# Machine tending robot cell

**Who needs it, and why**
- Small turning shops want a lathe to run overnight with nobody there.
- A robot arm takes blanks from a store in the cell, loads the machine and puts finished parts back.
- We service the arm ourselves, so it is our own design, not a complete bought robot.

**Goals**
- 100 cells a year; production cost below 40,000 euros each, tooling below 60,000 euros in all.
- At least 2,500 steel blanks, 18 mm in diameter and up to 65 mm long.
- The store carries 600 kg. One person refills it away from the machine. It must neither spill nor tip.
- Old and new part change places in one visit to the machine. Chips are blown off the chuck. Parts can be turned end for end.

**Arm**
- 10 kg at the tool flange, gripper included.
- At least 1,300 mm from the first axis to the wrist centre.
- Tool flange to ISO 9409-1-31.5-4-M5, for customers' own grippers.

**Size and mass**
- Standing cell within 1.2 m wide and 1.3 m deep. The arm and the opened store may use the aisle in front.
- No taller than 2.35 m, for workshop doors.
- No more than 600 kg with the store empty.
- Lifted from the side by a pallet truck, 520 mm over its forks.

**Safety**
- ISO 10218 and ISO 13849.
- Screens on both sides and the rear, at least 1.9 m high. They let people see in, and take a 200 N lean.
- The front stays open for the operator, and the arm slows and stops when someone comes near.

**Surroundings**
- 230 V single phase, 16 A, 3 kW; compressed air at 6 bar.
- 5 to 40 °C, coolant mist and chips.
- The floor may be 3 mm higher or lower under the store than under the cell.

---

**What a night's work asks for**

A blank needs room for its own diameter and for two fingers, so I allow 43 x 28 mm. 2,500 of them in one layer take 3.0 m², and the floor space is 1.2 x 1.3 = 1.56 m². One flat table is out, so the store is stacked.

A 65 mm steel blank weighs 0.13 kg, so blanks hardly load the arm. The 10 kg at full stretch does. The store's worst case is one heavy layer pulled right out.

**Ten drawers under the arm**

A hopper with a feeder is compact, but finished parts must come back undamaged to known places. I choose a trolley with ten drawers. Each has a grid of 14 x 20 holes: 2,800 places. The holes are 19.5 mm for 18 mm parts. Drawers sit at a pitch of 80 mm. The tightest height is in the top drawer, 76.5 mm from its floor to the top of the front opening.

600 kg over ten drawers is 60 kg each, on slides rated at 120 kg a pair. Three ribs stiffen each 1.5 mm tray floor.

Ten powered drawers would need ten drives and their wiring. The cost aim rules them out, so the arm pulls the drawers with a steel hook. A magnet holds each drawer shut with 110 N. The pull passes 116 mm from the wrist's bending axis, which makes 13 N m against 42 rated.

**A trolley that must not tip or spill**

One loaded drawer right out puts 600 N about 526 mm ahead of the front axle, or 316 N m. With the others empty, I estimate that the trolley then still has 115 N m in hand, so a second loaded drawer would tip it. A comb beside the drawers therefore locks them all. Lifted 7 mm by a finger, it frees one. That drawer's rail then holds the comb within 1 mm of locked, and the other catches keep 4 mm of overlap. Only the docked cell's air cylinder lifts the comb 15 mm and frees every drawer. Two outriggers end 4 mm above the floor, 119 mm ahead of the axle, and catch the trolley if someone leans on a drawer.

**Why the deck slopes**

The controller and its plug reach 1,155 mm above the floor when they stand over the trolley. A level 20 mm deck above them would lie at 1,175 mm or more. Sloped by 15 degrees, it starts at 1,033 mm in front and carries the arm's foot at 1,101 mm, nearer to the bottom drawer. The price is that gravity now turns the first axis.

The deck is aluminium: 48 kg, where steel as thick would weigh 141 kg and break the mass limit.

**Six joints**

The hand must reach down into drawers and also turn a part into a level spindle. A four-axis arm cannot tilt its hand; a six-axis arm does both from one foot. Its reach is 150 + 610 + 680 = 1,440 mm.

I estimate 12 kg for the link, 17 for the forearm and 8 for the wrist. Stretched level, with the load's centre 120 mm past the flange:

- A2 holds 9.81 x (12 x 0.31 + 17 x 0.71 + 8 x 1.16 + 10 x 1.49) = 392 N m, against 615 rated.
- A1 feels the slope: less than 140 N m with the column's own weight, against 430.
- A3 holds 146 N m, against 210.
- A4 and A5 hold 10 kg at 0.22 m, if the load also lies 100 mm off the flange's axis: 22 N m, against 35 and 42.
- A6 holds 10 N m with the load 100 mm off its axis, against 20.

The rest is for acceleration. A1 to A3 have cycloidal reducers, A4 to A6 slimmer strain wave units. All are bought, with main bearings that carry the joint. A1's motor stands beside its axis and drives through a 19:66 gear pair, so that cables can climb through the middle.

At A2's peak of 1,100 N m, the link's 108 x 92 mm section with 9 mm walls, taken as a box, sees about 12 MPa. Its twelve M10 screws on an 80 mm circle hold 12 x 26 kN x 0.15 x 0.04 m = 1,870 N m by friction.

**What 100 a year allows**

Die casting would need a die for each of five arm housings, which the tooling budget cannot carry. They are sand cast in A356 and milled at the joints; the base is cast iron. That asks for draft, even walls and 3 mm of stock on machined faces. Sheet is laser cut and folded, the cabinet's frame is sawn box tube, welded. The arm's cable hood and covers are printed in PA12. The A3 motor's cap is moulded in ABS, the only piece with an injection mould.

**The hand**

One gripper would need two visits to the machine. Two grippers, splayed 45 degrees to each side, swap parts with half a turn of A6. Each jaw presses with 125 N, so friction holds 2 x 125 x 0.1 = 25 N against a blank's 1.3 N. A spring keeps the grip without air. Two bent tubes blow the chuck clean, and a small rotary unit on the front corner turns parts end for end.

**Screens and frame**

The screens are 5 mm smoked polycarbonate on folded steel frames. The right one has a hatch, for a conveyor. A 200 N lean right over one of the hatch's four supports rests on that one alone. The weakest are two 2 mm lugs of the frame, which then bend at 200 x 17 / 20 = 170 MPa. The other frames' sheet may yield at 140, too little for a guard beside a moving arm, so the right frame and the hatch's tabs are S235 sheet, which yields at 235, or 1.4 times the stress. A laser scanner watches the open front.

**Cables, air and heat**

Motor leads pass A1 in a smooth nylon guide. Those for A3 to A6 go on through the hollow link, with a 30 mm hose over them at the shoulder and at the elbow. Tool air and sensor leads run outside in a 48 mm conduit, whose holders hinge open from outside. Electrics sit in a closed bay under the deck. At 60 m³/h of filtered air, 250 W of losses warm it by about 12 K, less what the walls give off. On a 40 °C day that is up to 52 °C, which the units inside must be rated for.

**Building and servicing**

The frame is welded and coated, then takes the electrics. The side screens are screwed to the deck from below before the deck goes on. The arm is built outward from its base, and drilled marks set its zero. The trolley rolls in last, from behind. Filter mats are changed from outside.

**Check against the brief**

- Blanks: met, 2,800, with 76.5 mm of height for 65, or 72.5 mm if the trolley docks 4 mm high. The arm's way to every place is to be tested.
- 600 kg store: met on rated loads. With all drawers shut each front castor carries an estimated 298 kg, and one full drawer right out, with about 13 kg of its own, adds 73 x 700 / 726 / 2 = 35 kg. That makes 333 kg, too much for castors like the rear ones, rated at 300 kg, so the front ones have wider wheels and are rated at 500 kg.
- No spilling or tipping, and one person moving the full trolley: to be tested.
- Payload: met on holding torque; cycle speed to be tested. The grippers fitted hold blanks to 1.2 kg, so heavier work needs others.
- Reach: met, 1,440 mm where 1,300 are asked. Flange: met, four M5 on a 31.5 mm circle.
- Part exchange, chip blowing and turning: provided, to be tested.
- Floor space: met, about 1,060 x 1,180 mm of the 1,200 x 1,300 allowed, over scanner guard, turning unit and pendant.
- Height: met, 2,105 mm against 2,350; that also meets the 1.9 m for screens.
- Mass: specified at 480 kg; my sum with the trolley is nearer 549 kg. Both are below 600, but my sum by less than a tenth, so the limit isn't shown to be kept until the cell is weighed. The specified figure must be corrected.
- Pallet truck: met with the trolley out; the cut-outs are 536 mm wide at their narrowest, for forks of 520.
- 200 N lean: the hatch's supports hold on paper, at 170 MPa where they yield at 235. On top of a front stile the same lean makes 200 x 1,030 / 1,820 = 113 MPa at its foot; the weld and screw there are still to be worked out. Supports, stiles and panes are to be tested, as is the view through smoked sheet.
- 3 kW: to be tested. The motors' ratings add up to 4.75 kW, so they must not all work hard at once. The controller needs a limit on their total power, which isn't in the model yet.
- Air: the grippers, rotary unit and release cylinder are rated for 6 bar; the pressure left while the nozzles blow is to be tested.
- Floor steps: met, docking allows 4 mm either way for the 3 asked.
- Open front: met, no screen stands there. Slowing and stopping for people, the safety standards, temperature and mist: to be tested. First the risk assessment, performance levels and stopping distances must be worked out. The bay's G3 mats pass fine mist, so it needs finer filters or a sealed cooler.
- Cost and tooling: not costed, which must be done before release. Sand castings, folded sheet, printed covers and unpowered drawers serve the aim; the moulded cap is the first piece to question.

Two more trade-offs. The outside conduit limits taught moves to A6 between 0 and 180 degrees. And the arm's peak torques can pull a rear foot up with an estimated 750 N, so the cell must be anchored. Each foot has a lug with a hole for an anchor 80 mm beside the spindle. The lug ends 18 mm past the hole and prises there, so the anchor may feel 750 x 98 / 18 = 4,080 N. At its hole the 8 mm lug bends at 750 x 80 / 235 = 256 MPa, above mild steel's yield of 235, so it must become 10 mm thick. Four M12 floor anchors, each rated for at least 5 kN in concrete, must come with the cell and be set on site; the model lacks them so far.

design.py (build123d, millimetres) builds the pieces and their assembly, and ends with product, the parts list, where each made piece names the folder of its shop programs. Its other words: bodies: what moves as one, the first standing still; joins: how the copies of a body hold; joints: a tree, each at 0 in the pose drawn; couples: gears, screws, belts and cables; followers: pushed along until they touch; cables: drawn only; order: each copy with the way it comes from, and how far; show: about six seconds of the product at work; carries: the load of its use; yearly: how many are made in a year; spec: the ratings, loads, sizes and flows of such a product; drives: what moves each axis; tools: tool points with their payload. Part 1 of 7:

FILE: design.py
"""Machine tending cell: a six-axis arm on a sloping deck over a trolley with ten drawers."""

import math
from bisect import bisect
from collections import namedtuple
from functools import cache
from itertools import accumulate

from build123d import *


# ---------------------------------------------------------------- main sizes
WIDTH, DEPTH, HEIGHT = 930, 960, 2105
BEVEL_X, BEVEL_Y = 27, 90  # the four upright corners
DECK_FRONT, SLOPE, DECK_T = 1033, 15, 20  # the deck rises to the rear
ARM_AT = 263  # A1, measured up the deck from its front edge
SHOULDER_X, SHOULDER_Z = 150, 400
LINK_LENGTH, FOREARM_OFFSET, FOREARM_LENGTH, FLANGE_X = 610, 20, 680, 80
POSE = {"A1": -9, "A2": -53.5, "A3": 97, "A4": 0, "A5": -13, "A6": 45}  # the controller's angles
LIMITS = {"A1": (-170, 170), "A2": (-185, 65), "A3": (-137, 163), "A4": (-185, 185), "A5": (-120, 120), "A6": (-350, 350)}
DRAWERS, DRAWER_PITCH, DRAWER_TOP, DRAWER_STEP = 10, 80, 960, 66

# Frames. On the links X runs along the link, Y up and Z along the joint, to the arm's right.
DECK = Pos(0, -DEPTH / 2, DECK_FRONT) * Rot(SLOPE, 0, 0)
BASE = DECK * Pos(0, ARM_AT, 0) * Rot(0, 0, -90)
COLUMN = BASE * Rot(0, 0, -POSE["A1"])
SHOULDER = COLUMN * Pos(SHOULDER_X, 0, SHOULDER_Z) * Rot(90, 0, 0)
LINK = SHOULDER * Rot(0, 0, -POSE["A2"])
ELBOW = LINK * Pos(LINK_LENGTH, 0, 0)
ARM = ELBOW * Rot(0, 0, -POSE["A3"])
WRIST = ARM * Pos(FOREARM_LENGTH, FOREARM_OFFSET, 0) * Rot(-POSE["A4"], 0, 0)
SWING = WRIST * Rot(0, 0, -POSE["A5"])
TOOL = SWING * Pos(FLANGE_X, 0, 0) * Rot(0, 90, 0) * Rot(0, 0, 180 - POSE["A6"])

# ---------------------------------------------------------------- tools for modelling
UP, DOWN = (Align.CENTER, Align.CENTER, Align.MIN), (Align.CENTER, Align.CENTER, Align.MAX)
X, Y, Z = Vector(1, 0, 0), Vector(0, 1, 0), Vector(0, 0, 1)
FLIP, CENTRE, DRAFT = Rot(180, 0, 0), [(0, 0)], 1.5
PITCH = {3: 0.5, 4: 0.7, 5: 0.8, 6: 1, 8: 1.25, 10: 1.5, 12: 1.5, 16: 2, 18: 1, 20: 1.5, 22: 1.5, 25: 1.5}


def tan(angle):
    return math.tan(math.radians(angle))


def polar(radius, angle, at=(0, 0)):
    return at[0] + radius * math.cos(math.radians(angle)), at[1] + radius * math.sin(math.radians(angle))


def ring(circle, count, start=0, at=(0, 0)):
    return [polar(circle / 2, start + 360 * k / count, at) for k in range(count)]


def corners(wide, high, at=(0, 0)):
    return [(at[0] + u * wide / 2, at[1] + v * high / 2) for u, v in ((-1, -1), (1, -1), (1, 1), (-1, 1))]


def facing(way, x=0, y=0, z=0):
    """The plane through a point that looks along way."""
    return Plane((x, y, z), x_dir=Y if abs(way.X) > 0.9 else X, z_dir=way)


def spots(place, points, z=0):
    return [place * Pos(u, v, z) for u, v in points]


def outline(points, radius=0, holes=(), windows=()):
    """A polygon with rounded corners, less holes (diameter, centres) and windows (width, height, radius, centres)."""
    area = sum(a[0] * b[1] - a[1] * b[0] for a, b in zip(points, [*points[1:], points[0]]))
    with BuildSketch() as shape:
        Polygon(*(points if area > 0 else points[::-1]), align=None)
        if radius:
            fillet(shape.vertices(), radius)
        for d, centres in holes:
            with Locations(*centres):
                Circle(d / 2, mode=Mode.SUBTRACT)
        for wide, high, corner, centres in windows:
            with Locations(*centres):
                RectangleRounded(wide, high, corner, mode=Mode.SUBTRACT)
    return shape.sketch


def turned(profile, blend=0):
    """A body of revolution about Z from points (radius, z); blend rounds its corners, but for the lowest."""
    with BuildPart() as piece:
        with BuildSketch(Plane.XZ) as half:
            add(outline(profile))
            if blend:
                fillet([corner for corner in half.vertices() if corner.X > 0.1 and corner.Y > profile[0][1] + 0.1], blend)
        revolve(axis=Axis.Z)
    return piece.part


def rod(d, low, high, bore=0):
    return turned([(bore / 2, low), (d / 2, low), (d / 2, high), (bore / 2, high)])


def tapered(d, low, high):
    """A round boss or pocket of a casting: d across at low, with draft toward high."""
    return turned([(0, low), (d / 2, low), (d / 2 - abs(high - low) * tan(DRAFT), high), (0, high)])


def pad(plane, wide, high, radius, rise, back=0):
    """An oblong boss of a casting, with draft from the plane both ways."""
    with BuildPart() as boss:
        for way in (rise, -back) if back else (rise,):
            lean = abs(way) * tan(DRAFT)
            with BuildSketch(plane):
                RectangleRounded(wide, high, radius)
            with BuildSketch(plane.offset(way)):
                RectangleRounded(wide - 2 * lean, high - 2 * lean, radius - lean)
            loft()
    return boss.part


def draft_end(x, way):
    """Gives draft to the end of a casting that is parted at z = 0."""
    for side in (1, -1):
        split(bisect_by=Plane((x, 0, 0), z_dir=(way, 0, side * tan(1.1))), keep=Keep.BOTTOM)


# A machined feature goes down from its plane. Kinds: drill, dimple (shallow, by a twist drill in a jig), tap, ream, bore (milled), fit (milled and finished),
# back (a face behind a wall, at depth), pocket (size: width, height, corner radius). lead: a chamfer or countersink.
Cut = namedtuple("Cut", "kind plane points size depth lead", defaults=[0])


@cache
def cutter(kind, size, depth, lead):
    if kind == "pocket":
        with BuildPart() as room:
            with BuildSketch():
                RectangleRounded(*size)
            extrude(amount=-depth)
        return room.part
    r = size / 2
    if kind == "back":
        return rod(size, -depth - lead, -depth)
    if kind == "dimple":
        return turned([(0, 0), (r, 0), (r, -depth), (0, -depth - r * tan(31))])
    if kind in ("bore", "fit", "drill"):
        return turned([(0, 0), *([(r + lead, 0), (r, -lead)] if lead else [(r, 0)]), (r, -depth), (0, -depth - r * tan(20) * (kind == "drill"))])
    core, deep = pilot(kind, size, depth)
    return turned([(0, 0), (r, 0), (r, -depth), (core / 2, -depth), (core / 2, -deep), (0, -deep - core / 2 * tan(20))])


def pilot(kind, size, depth):
    """Diameter and depth of the hole that is drilled for a tap or a reamer."""
    return (round(size - PITCH[size], 2), depth + 2.5 * PITCH[size]) if kind == "tap" else (size - 0.2, depth + 0.6)


def machine(cuts):
    """Takes the features out of the part that is being built."""
    for cut in cuts:
        add([place * cutter(cut.kind, cut.size, cut.depth, cut.lead) for place in spots(cut.plane.location, cut.points)], mode=Mode.SUBTRACT)


def threads(cuts):
    return [{"male": False, "d": cut.size, "pitch": PITCH[cut.size], "from": place.position, "to": (place * Pos(0, 0, -cut.depth)).position}
            for cut in cuts if cut.kind == "tap" for place in spots(cut.plane.location, cut.points)]


def zero_mark(way, x, y, z):
    """Two marks meet across each joint with A1 to A6 at 0, -90, 90, 0, 0 and 90. They tell the motor's turn, and its resolver the rest"""
    return Cut("dimple", facing(way, x, y, z).offset(1), CENTRE, 3, 2.5)


def seats(frame, cut, lift=0):
    """Where screws or pins stand over the holes of a feature."""
    return spots(frame * cut.plane.location, cut.points, lift)


# Folded sheet. Faces are drawn to the sharp corners of the side z = 0, and the metal lies above it. A flange lies to the left
# of its edge; its own x runs along that edge from the start and its y away from it. Inner radius: one thickness.
Panel = namedtuple("Panel", "face flanges", defaults=[()])
Flange = namedtuple("Flange", "start end angle panel")
Sheet = namedtuple("Sheet", "thick panel")


def setback(thick, angle):
    return (2 if angle > 0 else 1) * thick * tan(abs(angle) / 2)


def hinge_line(flange):
    """The frame of a flange's edge in its parent, and the edge's length."""
    (x0, y0), (x1, y1) = flange.start, flange.end
    return Pos(x0, y0) * Rot(0, 0, math.degrees(math.atan2(y1 - y0, x1 - x0))), math.hypot(x1 - x0, y1 - y0)


def flat_part(panel, thick, angle=0):
    """What stays flat of a face: its bends and their reliefs are taken off."""
    relief = 2 * thick + 1
    with BuildSketch() as flat:
        add(panel.face)
        if angle:
            Rectangle(10 * HEIGHT, 2 * setback(thick, angle), mode=Mode.SUBTRACT)
        for flange in panel.flanges:
            frame, length = hinge_line(flange)
            with Locations(frame * Pos(length / 2, 0)):
                Rectangle(length + 2 * relief, 2 * setback(thick, flange.angle), mode=Mode.SUBTRACT)
    return flat.sketch


def fold(sheet):
    """Adds a folded sheet to the part that is being built."""
    t, todo = sheet.thick, [(Location(), sheet.panel, 0)]
    while todo:
        place, panel, angle = todo.pop()
        extrude(place * flat_part(panel, t, angle), amount=t, dir=Plane(place).z_dir)
        for flange in panel.flanges:
            frame, length = hinge_line(flange)
            root = place * frame * Pos(0, -setback(t, flange.angle))
            axis = Axis((0, 0, 2 * t if flange.angle > 0 else -t), X if flange.angle > 0 else -X)
            revolve(root * (Plane.XZ * outline(corners(length, t, (length / 2, t / 2)))), axis.located(root), abs(flange.angle))
            todo.append((place * frame * Rot(flange.angle, 0, 0), flange.panel, flange.angle))


def lip(start, end, high, angle=90, holes=(), flanges=()):
    """A plain oblong flange."""
    length = math.dist(start, end)
    return Flange(start, end, angle, Panel(outline(corners(length, high, (length / 2, high / 2)), holes=holes), flanges))


# Sawn box tube along Z, wide along X; the ends are mitred by the height (Y).
Tube = namedtuple("Tube", "wide high wall length start end", defaults=[0, 0])


def saw(tube):
    """Adds a sawn tube to the part that is being built."""
    extrude(box_section(tube), amount=tube.length + 2 * tube.high)
    split(bisect_by=Plane((0, 0, 0), z_dir=(0, -tan(tube.start), 1)), keep=Keep.TOP)
    split(bisect_by=Plane((0, 0, tube.length), z_dir=(0, -tan(tube.end), 1)), keep=Keep.BOTTOM)


def box_section(tube):
    with BuildSketch(Plane.XY.offset(-tube.high)) as shape:
        RectangleRounded(tube.wide, tube.high, 2 * tube.wall)
        RectangleRounded(tube.wide - 2 * tube.wall, tube.high - 2 * tube.wall, tube.wall, mode=Mode.SUBTRACT)
    return shape.sketch


# Sculpted bodies, lofted through rows.
def section(x, y0, y1, z0, z1, n, mid, slope, side):
    """The outline across X at x: y0 to y1 wide at height mid, z0 to z1 high. n: 2 an ellipse, 3 full, 6 nearly square; (above, below) if they differ. Both halves lean in from mid by slope, the draft."""
    y, half, edges = (y0 + y1) / 2, (y1 - y0) / 2, []
    for high, power in zip((z1 - mid, z0 - mid), n if isinstance(n, tuple) else (n, n)):
        if abs(high) < 1e-6:
            edges.append(Edge.make_line((x, y1, mid), (x, y0, mid)))
            continue
        lean = min(slope * abs(high), 0.6 * half)
        turns = [k * math.pi / 400 for k in range(401)]
        rise = [abs(math.sin(t)) ** (2 / power) if 0 < k < 400 else 0 for k, t in enumerate(turns)]
        fine = [Vector(x, y + (half - lean * r) * math.copysign(abs(math.cos(t)) ** (2 / power), math.cos(t)), mid + high * r) for t, r in zip(turns, rise)]
        run = [0, *accumulate((b - a).length for a, b in zip(fine, fine[1:]))]
        spots = [(bisect(run, s := run[-1] * k / 12) - 1, s) for k in range(1, 12)]
        points = [fine[0], *(fine[i] + (fine[i + 1] - fine[i]) * ((s - run[i]) / (run[i + 1] - run[i])) for i, s in spots), fine[-1]]
        ways = [Vector(0, -lean, way * high).normalized() * (run[-1] / 12) for way in (1, -1)]
        edges.append(Edge.make_spline(points, ways, parameters=list(range(13)), scale=False))
    return Wire([edges[side < 0], Edge.make_line((x, y0, mid), (x, y1, mid))] if side else edges)


def rounded(s, depth, how):
    """Rows that close the end s over depth: a "dome", a barrel about "y" or "z" (which narrows at its tip, for draft), or "flat" with an edge of that radius."""
    x, y0, y1, z0, z1, n, mid = s
    y, out = (y0 + y1) / 2, []
    for f in (0.12, 0.2, 0.3, 0.4, 0.5, 0.6, 0.7, 0.8, 0.87, 0.93, 0.97, 0.99, 1):
        fy, fz = {"dome": (f, f), "y": (1, f), "z": (f, 1 - (1 - f) ** 4 * 1.3), "flat": (1, 1)}[how]
        edge = abs(depth) * (1 - f) * (how == "flat")
        out.append((x + depth * (1 - math.sqrt(1 - f * f)), y + (y0 - y) * fy + edge, y + (y1 - y) * fy - edge, mid + (z0 - mid) * fz + edge, mid + (z1 - mid) * fz - edge, n, mid))
    return out


def even(rows):
    """Rows at even steps, on curves that pass through the given ones and never overshoot them: a loft through uneven sections bulges."""
    flat = [(*r[:5], *(r[5] if isinstance(r[5], tuple) else (r[5], r[5])), r[6]) for r in rows]
    steps = [math.hypot(b[0] - a[0], max(abs(v - u) for u, v in zip(a[1:5], b[1:5]))) for a, b in zip(flat, flat[1:])]
    rates = [[(v - u) / h for u, v in zip(a, b)] for a, b, h in zip(flat, flat[1:], steps)]
    slopes = [rates[0], *([2 * p * q / (p + q) if p * q > 0 else 0 for p, q in zip(a, b)] for a, b in zip(rates, rates[1:])), rates[-1]]
    out, count = [], min(max(round(sum(steps) / 15), 20), 40)
    for i in range(count):
        s, k = i * sum(steps) / (count - 1), 0
        while k < len(steps) - 1 and s > steps[k]:
            s, k = s - steps[k], k + 1
        t, h = s / steps[k], steps[k]
        r = [(1 + 2 * t) * (1 - t) ** 2 * a + t * (1 - t) ** 2 * h * p + t * t * (3 - 2 * t) * b + t * t * (t - 1) * h * q for a, b, p, q in zip(flat[k], flat[k + 1], slopes[k], slopes[k + 1])]
        out.append((*r[:5], (r[5], r[6]), r[7]))
    return out


def laid(rows, wall, start, end, past):
    rows = [(*r[:5], r[5] if len(r) > 5 else 2.5, r[6] if len(r) > 6 else (r[3] + r[4]) / 2) for r in rows]
    if wall:
        slope = lambda k, i: (rows[min(k + 1, len(rows) - 1)][i] - rows[max(k - 1, 0)][i]) / (rows[min(k + 1, len(rows) - 1)][0] - rows[max(k - 1, 0)][0])
        rows = [(r[0], *(r[i] + wall * math.hypot(1, slope(k, i)) * (1 if i % 2 else -1) for i in range(1, 5)), *r[5:]) for k, r in enumerate(rows)]
    for way, how in ((1, start), (-1, end)):
        first, rest = (rows[0], rows[1:]) if way > 0 else (rows[-1], rows[-2::-1])
        first = (first[0] + way * (wall if how else -past * bool(wall)), *first[1:])
        rows = ((rounded(first, way * max(how[0] - wall, 1), how[1]) if how else [first]) + rest)[::way]
    return even(rows)


def body(rows, wall=0.0, start=None, end=None, side=0, past=1.0, draft=1.5, at=Plane.XY):
    """A smooth solid along X through rows (x, y0, y1, z0, z1, n, mid); n and mid may be left off; mid = z0 (a flat bottom) is for solid bodies with square or dome ends only.
    start, end: (depth, "dome", "y", "z" or "flat") closes that end inside the first or last x, round or with an edge radius, and the next row lies further in than depth; None cuts it square and leaves it open.
    With wall: the room inside, which runs past an open end. side: 1 or -1 gives only what lies above or below mid; a room then reaches 1 past it, so that a half shell is the one less the other. at: where X, Y and Z lie."""
    rows = [(*r[:6], r[6] - side * bool(wall)) for r in laid(rows, wall, start, end, past)]
    near = [(rows[max(k - 1, 0)], rows[min(k + 1, len(rows) - 1)]) for k in range(len(rows))]
    steep = [min(math.hypot(1, max(abs(b[1] - a[1]), abs(b[2] - a[2])) / (b[0] - a[0])), 4) for a, b in near]
    return Solid.make_loft([at * section(*r, math.tan(math.radians(draft)) * s, side) for r, s in zip(rows, steep)])


# ---------------------------------------------------------------- standard parts
CAP_HEAD = {3: (5.5, 2.5), 4: (7, 3), 5: (8.5, 4), 6: (10, 5), 8: (13, 6), 10: (16, 8), 16: (24, 14)}  # ISO 4762: head, key
BUTTON_HEAD = {3: (5.7, 1.65, 2), 4: (7.6, 2.2, 2.5), 5: (9.5, 2.75, 3), 6: (10.5, 3.3, 4)}  # ISO 7380: head, height, key
NUT = {5: (8, 4.7), 6: (10, 5.2), 8: (13, 6.8), 12: (17, 4), 16: (24, 14.8), 18: (24, 4), 20: (26, 5), 22: (28, 5)}  # across flats, height
CLEAR = {3: 3.4, 4: 4.5, 5: 5.5, 6: 6.6, 8: 9, 10: 11, 16: 17.5}
RIVET_NUT, RIVET_SINK = {5: (7, 12), 6: (9, 14), 8: (11, 16)}, 1  # hole, length; countersunk head
CLINCH_HOLE, CLINCH_BODY, STUD_D = {4: 5.4, 5: 6.4}, {4: 7.9, 5: 8.7}, 5
TERMINAL_T, TERMINAL_END, SERRATED_WASHER = 0.8, (21, 0, 2.2), (10, 1, 5.3)  # DIN 6798 A; its teeth are not drawn
GASKET_T, GASKET_GAP = 1, 0.8  # flat rubber under the arm's covers, squeezed 20%


@cache
def make_screw(m, length):
    head, key = CAP_HEAD[m]
    with BuildPart() as screw:
        add(turned([(0, -length), (m / 2, -length), (m / 2, 0), (head / 2, 0), (head / 2, m), (0, m)]))
        with BuildSketch(Plane.XY.offset(m)):
            RegularPolygon(key / 2, 6, major_radius=False)
        extrude(amount=-m / 2, mode=Mode.SUBTRACT)
    return screw.part


@cache
def make_button_screw(m, length):
    head, high, key = BUTTON_HEAD[m]
    with BuildPart() as screw:
        add(turned([(0, -length), (m / 2, -length), (m / 2, 0), (head / 2, 0), (head / 2, high / 4), (head / 3.4, high), (0, high)]))
        with BuildSketch(Plane.XY.offset(high)):
            RegularPolygon(key / 2, 6, major_radius=False)
        extrude(amount=-high / 2, mode=Mode.SUBTRACT)
    return screw.part


@cache
def make_set_screw(m, length):
    with BuildPart() as screw:
        Cylinder(m / 2, length, align=DOWN)
        with BuildSketch():
            RegularPolygon(m / 4, 6, major_radius=False)
        extrude(amount=-m / 2, mode=Mode.SUBTRACT)
    return screw.part


@cache
def make_nut(m):
    with BuildPart() as nut:
        with BuildSketch():
            RegularPolygon(NUT[m][0] / 2, 6, major_radius=False)
            Circle(m / 2, mode=Mode.SUBTRACT)
        extrude(amount=NUT[m][1])
    return nut.part


@cache
def make_dome_nut():
    with BuildPart() as nut:
        add(make_nut(6))
        add(turned([(3, 5), (4.75, 5), (4.75, 8), (3.4, 11), (0, 12), (0, 8), (3, 8)]))
    return nut.part


@cache
def make_rivet_nut(m):
    """Setting folds its neck to a collar behind the wall; it is drawn unfolded"""
    hole, length = RIVET_NUT[m]
    r, neck, thread_start = hole / 2, m / 2 + 0.4, m + 0.5 - length
    with BuildPart() as nut:
        add(turned([(m / 2, -length), (r, -length), (r, -RIVET_SINK), (r + RIVET_SINK, 0), (neck, 0), (neck, thread_start), (m / 2, thread_start)]))
    return nut.part


def rivet_holes(m, plane, points):
    return Cut("drill", plane, points, RIVET_NUT[m][0], 4, RIVET_SINK)


@cache
def make_clinch_nut(m):
    with BuildPart() as nut:
        add([rod(CLINCH_BODY[m], 0, 2, m), rod(CLINCH_HOLE[m], -0.9, 0, m)])
    return nut.part


@cache
def make_ring_terminal():
    with BuildPart() as terminal:
        add(rod(10, 0, TERMINAL_T, 5.3))
        with Locations((8.5, 0, 0)):
            Box(9, 3.6, TERMINAL_T, align=UP)
        add(facing(X, *TERMINAL_END).location * rod(4.2, -10, 0))
    return terminal.part


def gasket(face):
    with BuildPart() as seal:
        extrude(face, amount=GASKET_T)
    return seal.part


@cache
def make_round(d, length, bore=0):
    """Dowels, spacers, rings of bearings, seals and plain tubes."""
    with BuildPart() as piece:
        Cylinder(d / 2, length, align=UP)
        if bore:
            Hole(bore / 2)
    return piece.part


DIAMOND_PLAY, DIAMOND_LAND = 0.03, 0.2  # of its head; the land as a share of the diameter
DIAMOND_GRIP = 0.02  # its shank is ground to p6, for a hole reamed H7


@cache
def make_diamond_pin(d, length):
    """The second of two locating pins. Its round half is pressed in with X toward the first; its head bears on two lands across that line, and gives 0.08 along it"""
    r, land, lead = (d - DIAMOND_PLAY) / 2, DIAMOND_LAND * d / 2, d / 10
    with BuildPart() as pin:
        add(turned([(0, length / 2), (r, length / 2), (r, length - lead), (r - lead, length), (0, length)]))
        extrude(outline([(side * x, side * y) for side in (1, -1) for x, y in ((land, -d / 2), (0.4 * d, 0), (land, d / 2))]), amount=length, mode=Mode.INTERSECT)
        Cylinder((d + DIAMOND_GRIP) / 2, length / 2, align=UP)
    return pin.part


@cache
def make_o_ring(bore, cord):
    with BuildPart() as seal:
        Torus((bore + cord) / 2, cord / 2)
    return seal.part


@cache
def make_fitting(m, neck, head, high, bore):
    """A threaded neck under a head: glands, push-in fittings, plugs and sockets."""
    with BuildPart() as fitting:
        with BuildSketch():
            RegularPolygon(head / 2, 6, major_radius=False)
        extrude(amount=high / 3)
        add(turned([(0, -neck), (m / 2, -neck), (m / 2, 0), (0.47 * head, 0), (0.47 * head, 0.85 * high), (0.4 * head, high), (0, high)]))
        if bore:
            Hole(bore / 2)
    return fitting.part


@cache
def make_cable_tie(inside, wide=2.5, thick=1):
    with BuildPart() as tie:
        add(rod(inside + 2 * thick, -wide / 2, wide / 2, inside))
        with Locations((inside / 2 + 2.5 * thick, 0, 0)):
            Box(4 * thick, wide + 2, wide + 2)
    return tie.part


CLIP_WIDE, CLIP_TAB, CLIP_SLEEVE, CLIP_THREAD = 12, 1.6, (8, 5.3), 10  # each clip stands on a sleeve, under one M5 screw


def clip_eye(d):
    """The middle of a clip's loop: beside its screw, and over its seat."""
    return d / 2 + 11, d / 2 + 2


@cache
def make_clip(d):
    """A rubber-lined clip to DIN 3016-1 for what runs along X; band and lining are drawn as one"""
    half, (arm, high) = CLIP_WIDE / 2, clip_eye(d)
    with BuildPart() as clip:
        extrude(outline([(-half, -5), (half, -5), (half, arm), (-half, arm)], 5.5, [(CLEAR[5], CENTRE)]), amount=CLIP_TAB)
        add(facing(X, 0, arm, high).location * rod(d + 6, -half, half, d))
    return clip.part


def make_clip_sleeve(length):
    return make_round(CLIP_SLEEVE[0], length, CLIP_SLEEVE[1])


def key_seat(d, key, low, high, play=0.0):
    """A parallel key to DIN 6885 on a shaft along Z, or with play the keyway of its hub."""
    with BuildPart() as bar:
        with Locations((d / 2 - 0.1 * key + play, 0, low)):
            Box(key + 2 * play, key + 0.5 * play, high - low, align=UP)
    return bar.part


# ---------------------------------------------------------------- bought drives
Servo = namedtuple("Servo", "square length pilot circle screw shaft reach key")
A1_SERVO = Servo(110, 165, 95, 130, 8, 19, 28, 6)
A2_SERVO = Servo(120, 215, 110, 145, 8, 22, 40, 6)
A3_SERVO = Servo(80, 170, 70, 90, 6, 16, 35, 5)
WRIST_SERVO = Servo(40, 104, 30, 46, 4, 8, 17, 2)
STATOR_END, BRAKE_END = 0.64, 0.84  # shares of a servo's length
HOLLOW_D, HOLLOW_CIRCLE, HOLLOW_BORE, HOLLOW_SHAFT, HOLLOW_TAIL = 72, 63, 21, 25, 54  # the A4 servo
HOLLOW_STATOR, HOLLOW_BRAKE, HOLLOW_LENGTH = 44, 66, 82

# Flange with its screws, spigot behind it, nose and output in front of it, the output's screws, input shaft, bore for cables.
Reducer = namedtuple("Reducer", "flange thick circle count screw spigot back nose out high out_circle out_count out_screw inlet bore")
A1_GEAR = Reducer(222, 15, 204, 12, 8, 184, 38, 176, 160, 25, 130, 12, 10, 78, 50)
A2_GEAR = Reducer(208, 15, 190, 16, 8, 170, 40, 172, 124, 28, 80, 12, 10, 36, 0)
A3_GEAR = Reducer(175, 14, 158, 16, 6, 140, 35, 136, 96, 28, 70, 12, 8, 28, 0)
A4_GEAR = Reducer(95, 8, 84, 12, 3, 74, 25, 74, 62, 19, 46, 8, 4, 32, 19.1)
A5_GEAR = Reducer(78, 6, 70, 8, 3, 58, 3, 62, 44, 23, 30, 8, 4, 10, 0)
A6_GEAR = Reducer(76, 16, 66, 12, 3, 56, 14, 50, 40, 22, 31.5, 4, 5, 10, 0)  # output: ISO 9409-1-31.5-4-M5
RATIO = {"A1": 32.54, "A2": 121, "A3": 111, "A4": 80, "A5": 100, "A6": 50}
DOWEL = {A2_GEAR: (6, 108), A3_GEAR: (5, 87), A6_GEAR: (5, 31.5)}  # diameter and circle of the pin that clocks the link
O_RING_CORD, O_RING_AT, SUNK, PILOT_PLAY, INPUT_COLLAR = 3, 8, 4, 0.04, 6
MODULE, PINION_TEETH, CENTRE_TEETH, GEAR_FACE, GEAR_CIRCLE = 2, 19, 66, 12, 64
BELT_PITCH, BELT_WIDTH, SMALL_TEETH, LARGE_TEETH = 3, 9, 24, 30  # HTD 3M
A5_BELT, A6_BELT = 125, 96  # teeth
PULLEY_FACE, PULLEY_RIM = 10.3, 1.2
MITRE_MODULE, MITRE_TEETH, MITRE_FACE, MITRE_BACK = 1.25, 20, 5, 24
SMALL_SHAFT, SMALL_KEY, HUB_PLAY, SET_SCREW = 10, 3, 0.02, 5  # hubs slide on, over a key, and have a set screw opposite it
MITRE_TAP = Cut("tap", facing(-X, -10, 0, MITRE_BACK - 5), CENTRE, 4, 5.5)


def servo_flange(servo):
    return round(servo.square / 10)


def servo_holes(servo):
    return ring(servo.circle, 4, 45)


def servo_section(servo):
    notch = servo.circle / math.sqrt(8) - CAP_HEAD[servo.screw][0] / 2 - 1
    with BuildSketch() as shape:
        Rectangle(servo.square, 2 * notch)
        Rectangle(2 * notch, servo.square)
        chamfer([v for v in shape.vertices() if max(abs(v.X), abs(v.Y)) > notch + 0.1], servo.square / 20)
    return shape.sketch


@cache
def make_servo_stator(servo):
    s, end = servo.square, round(STATOR_END * servo.length)
    with BuildPart() as stator:
        extrude(outline(corners(s, s), s / 10, [(CLEAR[servo.screw], servo_holes(servo))]), amount=-servo_flange(servo))
        extrude(servo_section(servo), amount=-end)
        Cylinder(servo.pilot / 2, 4 if s > 100 else 2.5, align=UP)
        with Locations((0, 0, -0.6 * end)), PolarLocations(s / 2, 4), GridLocations(0, 0.3 * s, 1, 2):
            Box(s / 25, s / 20, 0.65 * end, mode=Mode.SUBTRACT)  # cooling grooves
        add(rod(s / 2 + 1, 6 - end, -servo_flange(servo) - 4), mode=Mode.SUBTRACT)
        Hole(servo.shaft / 2 + 0.05)
    return stator.part


def brake_taps(servo):
    """The screws of a large motor's brake cover, on two of its sides."""
    z, places = 8 - round(BRAKE_END * servo.length), [(side * 0.26 * servo.square, 0) for side in (-1, 1)]
    return [Cut("tap", facing(way, 0, way.Y * servo.square / 2, z), places, 4, 8) for way in (Y, -Y) if servo.square > 100]


@cache
def make_servo_brake(servo):
    front, back = round(STATOR_END * servo.length), round(BRAKE_END * servo.length)
    with BuildPart() as brake:
        extrude(Pos(0, 0, -front) * servo_section(servo), amount=front - back)
        add(rod(0.6 * servo.square + 1, -front - 10.5, -front - 5.5), mode=Mode.SUBTRACT)
        add(rod(servo.shaft + 1, -back, -front), mode=Mode.SUBTRACT)
        machine(brake_taps(servo))
    return brake.part


@cache
def make_servo_resolver(servo):
    r, front, back = 0.44 * servo.square, -round(BRAKE_END * servo.length), -servo.length
    with BuildPart() as cap:
        add(turned([(0, front), (r, front), (r, back + r / 6), (0.85 * r, back), (0, back)]))
        add(rod(0.35 * servo.square + 1, back + 3, front), mode=Mode.SUBTRACT)
    return cap.part


@cache
def make_servo_rotor(servo):
    stator, brake = round(STATOR_END * servo.length), round(BRAKE_END * servo.length)
    with BuildPart() as rotor:
        add(rod(servo.shaft, 4 - servo.length, servo.reach))
        add(rod(servo.square / 2, 6.5 - stator, -servo_flange(servo) - 4.5))  # magnets
        add(rod(0.6 * servo.square, -stator - 10, -stator - 6))  # brake disc
        add(rod(0.35 * servo.square, 4 - servo.length, -brake - 2))  # resolver rotor
        add(key_seat(servo.shaft, servo.key, 0.35 * servo.reach, servo.reach - 1))
    return rotor.part


@cache
def make_servo_plugs(servo):
    """The angled, keyed power and resolver sockets."""
    with BuildPart() as plugs:
        with Locations((servo.square / 2 + 3, 0, -0.74 * servo.length)):
            Box(6, 56, 26)
            with GridLocations(0, 30, 1, 2):
                with Locations(Pos(10, 0) * Rot(0, 90, 0)):
                    Cylinder(10, 22)
                with Locations((20, 0, -6)):
                    Cylinder(12, 42)
    return plugs.part


FLAT_SOCKET = (11, 18, 9)  # wide, long, high
A3_SOCKETS, A4_SOCKETS, WRIST_SOCKETS = (17, 35), (38, HOLLOW_TAIL, HOLLOW_SHAFT + 1), (13, 32)  # apart, foot, bore


@cache
def make_flat_sockets(apart, foot, bore=0):
    """The keyed power and resolver sockets of a small servo, with their plugs; the leads leave along Y."""
    wide, long, high = FLAT_SOCKET
    with BuildPart() as sockets:
        Cylinder(foot / 2, 1.5, align=UP)
        with GridLocations(apart, 0, 2, 1):
            Box(wide, long, high, align=UP)
        if bore:
            Hole(bore / 2)
    return sockets.part


@cache
def make_hollow_stator():
    with BuildPart() as stator:
        add(rod(HOLLOW_D, -HOLLOW_STATOR, 0, HOLLOW_SHAFT + 0.1))
        add(rod(41, 5 - HOLLOW_STATOR, -5), mode=Mode.SUBTRACT)
        with Locations(*ring(HOLLOW_CIRCLE, 4)):
            Hole(CLEAR[4] / 2)
    return stator.part


@cache
def make_hollow_brake():
    with BuildPart() as brake:
        add(rod(HOLLOW_TAIL, -HOLLOW_BRAKE, -HOLLOW_STATOR, HOLLOW_SHAFT + 1))
        add(rod(45, -HOLLOW_STATOR - 9.5, -HOLLOW_STATOR - 5.5), mode=Mode.SUBTRACT)
    return brake.part


@cache
def make_hollow_resolver():
    with BuildPart() as cap:
        add(rod(HOLLOW_TAIL - 2, -HOLLOW_LENGTH, -HOLLOW_BRAKE, HOLLOW_SHAFT + 1))
    return cap.part


@cache
def make_hollow_rotor():
    with BuildPart() as rotor:
        add(rod(HOLLOW_SHAFT, 1 - HOLLOW_LENGTH, 16))
        add(rod(40, 5.5 - HOLLOW_STATOR, -5.5))
        add(rod(44, -HOLLOW_STATOR - 9, -HOLLOW_STATOR - 6))
        add(key_seat(HOLLOW_SHAFT, 3, 4, 15))
        Hole(HOLLOW_BORE / 2)
    return rotor.part


def case_holes(gear):
    return ring(gear.circle, gear.count, 180 / gear.count)


def output_holes(gear):
    return ring(gear.out_circle, gear.out_count, 180 / gear.out_count)


def dowel_hole(gear):
    return [(DOWEL[gear][1] / 2, 0)]


def case_cuts(gear):
    return [Cut("tap", facing(-Z, z=-gear.back), ring(HOLLOW_CIRCLE, 4), 4, 8)] if gear == A4_GEAR else []


def output_cuts(gear):
    top = facing(Z, z=gear.high)
    pin = [Cut("bore", top, dowel_hole(gear), DOWEL[gear][0], 8)] if gear in DOWEL else []
    recess = [Cut("bore", top, CENTRE, 20, 6)] if gear == A6_GEAR else []
    return [Cut("tap", top, output_holes(gear), gear.out_screw, min(2 * gear.out_screw, 16)), *pin, *recess]


@cache
def make_reducer_case(gear):
    r, low = (gear.spigot - PILOT_PLAY) / 2, -gear.back
    with BuildPart() as case:
        add(turned([(0, low), (r - 0.8, low), (r, low + 0.8), (r, 0), (gear.flange / 2, 0), (gear.flange / 2, gear.thick - 1), (gear.flange / 2 - 1, gear.thick),
                    (gear.nose / 2, gear.thick), (gear.nose / 2, gear.high - 4), (0, gear.high - 4)]))
        add(rod(gear.out + 0.2, 2, gear.high), mode=Mode.SUBTRACT)  # the output turns in here, on the main bearings
        Hole(gear.inlet / 2 + 0.1)
        if gear.back > 20:
            add(rod(gear.inlet + INPUT_COLLAR + 0.2, -2, 2), mode=Mode.SUBTRACT)
        with Locations(*case_holes(gear)):
            Hole(CLEAR[gear.screw] / 2)
        if gear == A6_GEAR:
            machine([Cut("bore", facing(Z, z=gear.thick), case_holes(gear), 6.2, SUNK)])
        if gear.back > 30:
            add(rod(gear.spigot + 2, -O_RING_AT - 2, -O_RING_AT + 2, o_ring_bore(gear)), mode=Mode.SUBTRACT)
        machine(case_cuts(gear))
    return case.part


def o_ring_bore(gear):
    return gear.spigot - 5


@cache
def make_reducer_output(gear):
    r = (gear.out - PILOT_PLAY) / 2
    with BuildPart() as output:
        add(turned([(gear.bore / 2, 2.1), (r, 2.1), (r, gear.high - 0.5), (r - 0.5, gear.high), (gear.bore / 2, gear.high)]))
        machine(output_cuts(gear))
    return output.part


A1_INPUT_CUTS = [Cut("tap", facing(-Z, z=-A1_GEAR.back - 4), ring(GEAR_CIRCLE, 6), 5, 12)]


@cache
def make_a1_input():
    with BuildPart() as shaft:
        add(rod(A1_GEAR.inlet, -A1_GEAR.back - 4, 1.9, A1_GEAR.bore))
        machine(A1_INPUT_CUTS)
    return shaft.part


@cache
def make_socket_input(gear, low, shaft, key, bore=0):
    with BuildPart() as socket:
        add([rod(gear.inlet, low, 1.9, bore), rod(gear.inlet + INPUT_COLLAR, -1.9, 1.9, bore)])
        add(rod(shaft, low, -8), mode=Mode.SUBTRACT)
        add(key_seat(shaft, key, low, -8, 0.1), mode=Mode.SUBTRACT)
    return socket.part


@cache
def make_stub_input(length):
    """A wave generator with a keyed shaft end."""
    with BuildPart() as shaft:
        add(rod(SMALL_SHAFT, -length, 1.9))
        add(key_seat(SMALL_SHAFT, SMALL_KEY, 1 - length, 10 - length))
    return shaft.part


def half_tooth(module, teeth, backlash):
    """Points (radius, angle from the tooth's middle) up an involute flank of 20 degrees."""
    pitch = module * teeth / 2
    base, root = pitch * math.cos(math.radians(20)), pitch - 1.25 * module
    involute = lambda r: math.tan(a := math.acos(min(base / r, 1))) - a
    half = (math.pi * module - backlash) / 4 / pitch + involute(pitch)
    radii = [root + 0.35 * module, pitch - 0.45 * module, pitch, pitch + 0.5 * module, pitch + module]
    flank = [(r, math.degrees(half - involute(r))) for r in radii]
    return [(root, flank[0][1] + math.degrees(0.25 * module / root)), *flank]


def gear_outline(teeth):
    flank = half_tooth(MODULE, teeth, 0.2)
    side = [(r, -a) for r, a in flank] + flank[::-1]
    return outline([polar(r, a + 360 * k / teeth) for k in range(teeth) for r, a in side])


@cache
def make_mitre_gear():
    """The cone's apex is the origin."""
    r = MITRE_MODULE * MITRE_TEETH / 2
    cone, slant = r * math.sqrt(2), math.sqrt(0.5)
    toe, root = 1 - MITRE_FACE / cone, 1.2 * MITRE_MODULE * slant
    flank = half_tooth(MITRE_MODULE, MITRE_TEETH * math.sqrt(2), 0.24)[1::2]
    flank = [(cone - 1.6 * MITRE_MODULE, flank[0][1]), *flank]
    heel = [polar(radius, a) for radius, a in [(radius, -a) for radius, a in flank] + flank[::-1]]
    heel = [Vector(u * slant, v, 2 * r - u * slant) for u, v in heel]
    tooth = Solid.make_loft([Wire.make_polygon([p * f for p in heel]) for f in (toe, 0.995)], ruled=True)
    with BuildPart() as gear:
        add(turned([(0, toe * (r + root)), (toe * (r - root), toe * (r + root)), (r - root, r + root), (10, 2 * r - 10), (10, MITRE_BACK - 1), (6.9, MITRE_BACK - 1), (6.9, MITRE_BACK), (0, MITRE_BACK)]))
        with PolarLocations(0, MITRE_TEETH):
            add(tooth)
        Hole((SMALL_SHAFT + HUB_PLAY) / 2)
        add(key_seat(SMALL_SHAFT, SMALL_KEY, 0, MITRE_BACK, 0.1), mode=Mode.SUBTRACT)
        machine([MITRE_TAP])
    return gear.part


def pulley_radius(teeth):
    return teeth * BELT_PITCH / (2 * math.pi)


def pulley_tap(teeth, bore):
    r = round(pulley_radius(teeth), 1)
    return Cut("tap", facing(-X, -r), CENTRE, 3, r - bore / 2 + 0.5)


def belt_centres(teeth):
    free = (teeth - (SMALL_TEETH + LARGE_TEETH) / 2) * BELT_PITCH
    return (free + math.sqrt(free**2 - 8 * (pulley_radius(LARGE_TEETH) - pulley_radius(SMALL_TEETH)) ** 2)) / 4


def belt_run(teeth):
    """Slant and length of a belt's straight runs."""
    slant = math.asin((pulley_radius(SMALL_TEETH) - pulley_radius(LARGE_TEETH)) / belt_centres(teeth))
    return slant, belt_centres(teeth) * math.cos(slant)


def belt_point(teeth, s, h):
    """The point s along the loop from the top of the small pulley, h outside the pitch line."""
    r1, r2, c, (a, run) = pulley_radius(SMALL_TEETH), pulley_radius(LARGE_TEETH), belt_centres(teeth), belt_run(teeth)
    wrap = r2 * (math.pi - 2 * a)
    if s < run:
        return (r1 + h) * math.sin(a) + s * math.cos(a), (r1 + h) * math.cos(a) - s * math.sin(a)
    if s < run + wrap:
        return polar(r2 + h, math.degrees(math.pi / 2 - a - (s - run) / r2), (c, 0))
    s -= run + wrap
    if s < run:
        return c + (r2 + h) * math.sin(a) - s * math.cos(a), -(r2 + h) * math.cos(a) - s * math.sin(a)
    return polar(r1 + h, math.degrees(a - math.pi / 2 - (s - run) / r1))


def pulley_angles(teeth):
    """How the small and the large pulley stand so that their grooves take the belt's teeth."""
    a, run = belt_run(teeth)
    half = BELT_PITCH / 2
    return 90 - math.degrees(a - half / pulley_radius(SMALL_TEETH)), 90 - math.degrees(a + (half - run) % BELT_PITCH / pulley_radius(LARGE_TEETH))


@cache
def make_belt(teeth):
    tooth = [(-0.95, -0.42), (-0.55, -1.4), (0.55, -1.4), (0.95, -0.42)]
    inside = [belt_point(teeth, (k + 0.5) * BELT_PITCH + u, h + 0.04) for k in range(teeth) for u, h in tooth]
    r1, r2, c = pulley_radius(SMALL_TEETH) + 0.8, pulley_radius(LARGE_TEETH) + 0.8, belt_centres(teeth)
    top1, top2 = belt_point(teeth, 0, 0.8), belt_point(teeth, belt_run(teeth)[1], 0.8)
    with BuildPart() as belt:
        with BuildSketch():
            with BuildLine():
                Line(top1, top2)
                ThreePointArc(top2, (c + r2, 0), (top2[0], -top2[1]))
                Line((top2[0], -top2[1]), (top1[0], -top1[1]))
                ThreePointArc((top1[0], -top1[1]), (-r1, 0), top1)
            make_face()
            add(outline(inside), mode=Mode.SUBTRACT)
        extrude(amount=BELT_WIDTH / 2, both=True)
    return belt.part


@cache
def make_pulley(teeth, bore, key, hub=0):
    """Only the small pulley has flanges: the belt is hooked on it and slides onto the large one from the side."""
    tip, half = pulley_radius(teeth) - 0.38, PULLEY_FACE / 2
    with BuildPart() as pulley:
        with BuildSketch():
            Circle(tip)
            with PolarLocations(tip, teeth):
                Polygon((0.3, 1.1), (-1.25, 0.7), (-1.25, -0.7), (0.3, -1.1), align=None, mode=Mode.SUBTRACT)
        extrude(amount=half, both=True)
        if teeth == SMALL_TEETH:
            add([rod(2 * tip + 4, half, half + PULLEY_RIM), rod(2 * tip + 4, -half - PULLEY_RIM, -half)])
        if hub:
            add(rod(13.5, -half - PULLEY_RIM - hub, -half))
        Hole((bore + HUB_PLAY) / 2)
        add(key_seat(bore, key, -20, 20, 0.1), mode=Mode.SUBTRACT)
        machine([pulley_tap(teeth, bore)])
    return pulley.part


HOLDER_FOOT, HOLDER_SCREWS = 8, [(-22, 0), (22, 0)]
CONDUIT_D, HOSE_D = 48, 30
LOW_HOLDER, TALL_HOLDER, HOSE_HOLDER = 40, 62, 30  # from the foot to the conduit's middle


@cache
def make_holder(high, d):
    """A hinged ring for a conduit that runs along X. A guide lets it slide and turn; an end holder catches a groove of it and lets it turn."""
    with BuildPart() as holder:
        extrude(outline(corners(62, 28), 6, [(CLEAR[5], HOLDER_SCREWS)]), amount=HOLDER_FOOT)
        Box(20, 24, high, align=UP)
        with BuildSketch(Plane.YZ), Locations((0, high)):
            RectangleRounded(d + 12, d + 12, d / 2)
        extrude(amount=10, both=True)
        with Locations(Pos(0, 0, high) * Rot(0, 90, 0)):
            Hole(d / 2 + 0.5, 40)
    return holder.part


@cache
def make_holder_latch():
    with BuildPart() as latch:
        with Locations((0, CONDUIT_D / 2 + 9, 0)):
            Box(18, 6, 36)
        fillet(latch.edges().filter_by(Axis.X).group_by(Axis.Y)[-1], 4)
        with Locations((0, CONDUIT_D / 2 + 12, -8), (0, CONDUIT_D / 2 + 12, 6)):
            Box(18, 3, 2, mode=Mode.SUBTRACT)
    return latch.part


# ---------------------------------------------------------------- base and column
# A casting is its blank, which has stock, less its core and its machined features. Its walls lean from the parting
STOCK = 3
FOOT, FOOT_T, BOLT_SQUARE, BOLT_SEAT = 302, 20, 260, 17  # four M16 on the arm's standard foot
DRUM_D, DRUM_TOP, BASE_WALL = 300, 243, 9
BOX_BACK, BOX_WIDE, BOX_TOP = -185, 200, 205  # the connector box at the rear
A1_SEAT = 245  # the column's underside
A1_OUT = A1_SEAT - A1_GEAR.high
BASE_CEILING, A1_TUBE, A1_TUBE_SEAT = 200, 40, 204
BASE_RING, BASE_RING_DEEP = (54, 3), 2.3  # the O-ring under the reducer's output: bore and cord

BASE_DOWELS = [(135, 90), (135, -90)]
PLATE_Z, PLATE_SCREWS, BASE_WINDOW = 105, corners(150, 140), (140, 120, 12)
BUFFER_X, STOP_TOP, STOP_PIN, STOP_SLEEVE = -168, 216, 55, (30, 28)  # the pin that ends A1's travel bends before its seat breaks
BASE_REAR = facing(-X, BOX_BACK, 0, PLATE_Z)
BASE_PLUG = Cut("tap", facing(X, 148, 0, 38), CENTRE, 6, 10)
BASE_PLATE_TAPS = Cut("tap", BASE_REAR, PLATE_SCREWS, 5, 16)
BASE_EARTH_TAPS = Cut("tap", facing(-X, BOX_BACK, 0, BOX_TOP - 9), [(10, 0), (62, 0)], 5, 11)  # on bare metal: the arm's earth lead, and the connector plate's
BASE_SIDE_TAP = Cut("tap", facing(-Y, -122, -97, 151), CENTRE, 6, 12)
STOP_SEAT = Cut("ream", facing(Z, BUFFER_X, 0, STOP_TOP), CENTRE, 20, 26)
LOOM_D, LOOM_CLIP_DROP = 25, 70  # a clip under the base's ceiling grips the loom, so that A1's twist ends there and not on the plugs
LOOM_CLIP_TAP = Cut("tap", facing(-Z, -72, 0, BASE_CEILING), CENTRE, 5, CLIP_THREAD)
BASE_MARK = zero_mark(Y, 0, 145, 232)
BASE_UNDERSIDE = Cut("pocket", facing(-Z, -20, 0, -STOCK), CENTRE, (FOOT + 70, FOOT + 30, 12), STOCK)
BASE_SCREW_SEAT = Cut("bore", facing(-Z, z=BASE_CEILING - STOCK), CENTRE, 156, STOCK)
BASE_GEAR_SEAT = [
    Cut("bore", facing(Z, z=A1_OUT + 7), CENTRE, 184, 4),
    Cut("fit", facing(Z, z=A1_OUT + 3), CENTRE, A1_GEAR.out, 3, 0.5),
    Cut("bore", facing(Z, z=A1_OUT), CENTRE, BASE_RING[0] + 2 * BASE_RING[1], BASE_RING_DEEP),
    Cut("fit", facing(Z, z=A1_OUT - BASE_RING_DEEP), CENTRE, A1_TUBE - 0.06, A1_OUT - BASE_RING_DEEP - A1_TUBE_SEAT, 0.5),
    Cut("bore", facing(Z, z=A1_TUBE_SEAT), CENTRE, A1_TUBE - 4, A1_TUBE_SEAT - BASE_CEILING + 1),
    Cut("drill", facing(Z, z=A1_OUT), output_holes(A1_GEAR), CLEAR[10], 22),
]
BASE_CUTS = [
    Cut("drill", facing(-Z), corners(BOLT_SQUARE, BOLT_SQUARE), CLEAR[16], BOLT_SEAT + 4),
    Cut("ream", facing(-Z), BASE_DOWELS, 10, 12.5),
    Cut("bore", facing(Z, z=FOOT_T), corners(BOLT_SQUARE, BOLT_SQUARE), 30, FOOT_T - BOLT_SEAT),
    Cut("pocket", facing(Z, BUFFER_X - 8, 0, STOP_TOP + STOCK), CENTRE, (52, 60, 11), STOCK),
    STOP_SEAT,
    Cut("pocket", facing(-X, BOX_BACK - 7, 0, PLATE_Z + 15), CENTRE, (BOX_WIDE + 30, 2 * PLATE_Z - 4, 12), 7),
    Cut("pocket", BASE_REAR, CENTRE, BASE_WINDOW, 16),
    BASE_PLATE_TAPS,
    BASE_EARTH_TAPS,
    *[Cut("bore", tap.plane.offset(4), CENTRE, 14, 4) for tap in (BASE_PLUG, BASE_SIDE_TAP)],  # spot faces under the earth screws
    BASE_PLUG,
    BASE_SIDE_TAP,
]


@cache
def base_blank():
    r, low, lean = DRUM_D / 2, -STOCK, tan(1.2)
    top = r - DRUM_TOP * lean
    with BuildPart() as blank:
        add(pad(Plane.XY.offset(low), FOOT, FOOT, 22, FOOT_T + STOCK))
        add(turned([(0, low), (r, low), (top, DRUM_TOP - 3), (top - 3, DRUM_TOP), (top - 11, DRUM_TOP), (top - 16, A1_OUT - 6), (93, A1_OUT - 6), (88, A1_OUT + 6), (0, A1_OUT + 6)], 4))
        add(pad(facing(Z, BOX_BACK + 43, 0, low), 100, BOX_WIDE + 6, 18, BOX_TOP + 2 * STOCK))
        add(pad(facing(Z, BUFFER_X + 5, 0, BOX_TOP), 46, 48, 8, STOP_TOP + STOCK - BOX_TOP))
    return blank.part


@cache
def base_core():
    inside, low, stand = DRUM_D / 2 - BASE_WALL, -STOCK, 45
    with BuildPart() as core:
        add(turned([(0, low - stand), (inside - 1.5, low - stand), (inside, low), (inside - 4.5, BASE_CEILING - 10), (inside - 12, BASE_CEILING), (77, BASE_CEILING),
                    (74, BASE_CEILING - STOCK), (0, BASE_CEILING - STOCK)]))
        add(pad(facing(Z, BOX_BACK + 58, 0, low), 100, BOX_WIDE - 14, 12, BOX_TOP - 16, stand))
        add(pad(facing(Z, BUFFER_X - 6, 0, BOX_TOP - 12), 40, 30, 8, -12), mode=Mode.SUBTRACT)  # leaves a boss under the stop's pin
    return core.part


@cache
def make_base():
    with BuildPart() as base:
        add(base_blank())
        add(base_core(), mode=Mode.SUBTRACT)
        machine([BASE_UNDERSIDE, BASE_SCREW_SEAT, *BASE_GEAR_SEAT, *BASE_CUTS, BASE_MARK, LOOM_CLIP_TAP])
    return base.part


PLATE_SIZE, PLATE_T, SOCKET_AT, SOCKET_SCREWS, PLATE_EARTH = (170, 160), 4, (48, 0), corners(32, 96), (-28, -22)
RDC_SIZE, RDC_AT, RDC_LIFT, BOARD_T = (88, 108), (-21, 0), 8, 1.6  # resolver converter board
RDC_HOLES = corners(RDC_SIZE[0] - 10, RDC_SIZE[1] - 10)
RDC_PLUGS = [(x, y) for x in (-38, 38) for y in (-22, 0, 22)] + [(0, 48)]  # six resolvers and the data cable
SOCKET_TAPS = Cut("tap", facing(Z, *SOCKET_AT, PLATE_T), SOCKET_SCREWS, 4, PLATE_T + 2)
STANDOFF_D, SOCKET_HIGH, PLUG_HIGH, PLUG_OUTLET = 4.2, 24, 84, -21


def connector_plate_sheet():
    holes = [(CLEAR[5], PLATE_SCREWS), (STANDOFF_D, [(RDC_AT[0] + u, v) for u, v in RDC_HOLES]), (STUD_D, [PLATE_EARTH])]
    return Sheet(PLATE_T, Panel(outline(corners(*PLATE_SIZE), 8, holes, [(26, 76, 4, [SOCKET_AT])])))


def plate_gasket_face():
    return outline(corners(*PLATE_SIZE), 8, [(CLEAR[5], PLATE_SCREWS)], [(*BASE_WINDOW, CENTRE)])


@cache
def make_plate_gasket():
    return gasket(plate_gasket_face())


@cache
def make_connector_plate():
    with BuildPart() as plate:
        fold(connector_plate_sheet())
        machine([SOCKET_TAPS])
    return plate.part


def bare_board(size, holes):
    with BuildPart() as board:
        extrude(outline(corners(*size), holes=[(3.2, holes)]), amount=BOARD_T)
    return board.part


@cache
def make_resolver_board():
    return bare_board(RDC_SIZE, RDC_HOLES)


@cache
def make_harness_socket():
    """The bulkhead half of a keyed heavy-duty connector; its two levers hold the plug."""
    with BuildPart() as socket:
        extrude(outline(corners(44, 108), 5, [(CLEAR[4], SOCKET_SCREWS)]), amount=5)
        extrude(outline(corners(42, 84), 6), amount=SOCKET_HIGH)
        with Locations((0, 0, SOCKET_HIGH - 8)), GridLocations(46, 0, 2, 1):
            Box(4, 50, 20, align=UP)
            with Locations((0, 0, 17)):
                Box(4, 12, 6, mode=Mode.SUBTRACT)
        with Locations((0, 0, SOCKET_HIGH)):
            Box(34, 72, 12, align=DOWN, mode=Mode.SUBTRACT)
    return socket.part


@cache
def make_harness_plug():
    """The hood with its inserts; the cables leave to the rear."""
    with BuildPart() as plug:
        extrude(Pos(0, 0, SOCKET_HIGH) * outline(corners(42, 84), 6), amount=PLUG_HIGH - SOCKET_HIGH - 8)
        fillet(plug.faces().sort_by(Axis.Z)[-1].edges(), 5)
        with Locations((0, PLUG_OUTLET, SOCKET_HIGH)):
            Cylinder(20, PLUG_HIGH - SOCKET_HIGH, align=UP)
        with Locations((0, 0, SOCKET_HIGH)):
            Box(33.8, 71.8, 11, align=DOWN)
    return plug.part


COLUMN_TOP, DISC_D, DISC_TOP = 314, 320, 279
A2_SEAT, A2_MOTOR_SEAT, A2_DRUM_D = 45, -12, 234  # along A2, from the arm's middle plane
A1_MOTOR_ANGLE, GEAR_Z, CHAMBER_TOP = 137, 287, 302
A1_MOTOR_AT = polar(MODULE * (PINION_TEETH + CENTRE_TEETH) / 2, A1_MOTOR_ANGLE)
HOOD_AT, HOOD_D, HOOD_H, HOOD_WALL, HOOD_BEND, HOOD_DUCT, HOOD_EXIT = (-128, -36), 116, 36, 3, (-45, -50), 48, 243
HOOD_SCREWS = [polar(48, angle, HOOD_AT) for angle in (20, 170, 305)]
HOOD_OUTLET = (-115, 1)  # under the A1 motor's sockets
RAMP_AT, RAMP_SLOPE = (-118, -60), 45  # the deck falls away under the hood's mouth, so that the hoses dive under the link arm when it lies right back
# The loom meets no steel in A1: a nylon guide that turns with the column lines the fixed tube, leads the loom over a round mouth, and has it tied down there
DUCT_H, LINER, MOUTH_R, LOOM_END, LOOM_TONGUE, LOOM_FOOT = 48, (35, 32), 15, 54, (27, 18), 4
LOOM_SEAT = Pos(0, 0, COLUMN_TOP) * Rot(0, 0, math.degrees(math.atan2(HOOD_BEND[1], HOOD_BEND[0])))  # X runs along the hood's duct
LOOM_TAPS = Cut("tap", Plane(LOOM_SEAT), [(46, -14), (46, 14)], 4, 7.5)
LOOM_TIE, LOOM_TIE_AT = (29, 4.8, 1.3), (37, 0, 26.5)
BAR_Y, BAR_Z, BAR_LUGS = -165, 262, (-42, 78)  # pads for the transport forks
SEAL_A1, MOTOR_RING, MOTOR_RING_DEEP = (A1_TUBE, 52, 7), (A1_SERVO.pilot, 2), 1.5  # they keep the grease in the gear chamber
A1_BORE = A1_GEAR.spigot + 0.1  # too wide for the boring head: it has room for the mill's scatter
COLUMN_UNDER, COLUMN_DECK = facing(-Z, z=A1_SEAT), facing(Z, z=COLUMN_TOP)
COLUMN_RIGHT, COLUMN_LEFT = facing(-Y, SHOULDER_X, -A2_SEAT, SHOULDER_Z), facing(Y, SHOULDER_X, -A2_MOTOR_SEAT, SHOULDER_Z)
HOOD_TAPS = Cut("tap", COLUMN_DECK, HOOD_SCREWS, 5, 11)
OIL_TAP = Cut("tap", COLUMN_DECK, [(8, -60)], 10, 16)
A2_REAR_STOP, A2_REAR_BUFFER = Cut("tap", facing(Z, 10, -122, 282), CENTRE, 8, 10), (40, 40)  # the link arm comes down on it
A2_LUG, A2_LUG_REACH = [(150, 252), (189, 252), (179, 276), (150, 280)], 74  # the link arm's buffer meets it at the front
COLUMN_MARKS = [zero_mark(Y, 0, DISC_D / 2, 260), zero_mark(X, SHOULDER_X + A2_DRUM_D / 2 - 1.3, -44, SHOULDER_Z)]
BAR_HOLES = Cut("dimple", facing(-Y, 26, -159, BAR_Z), [(-10, 0), (10, 0)], 5, 6)
STAY_TAPS = Cut("tap", facing(Z, BAR_LUGS[0] + 14, BAR_Y + 13, BAR_Z + 13), [(-14, 0), (14, 0)], 5, 9)
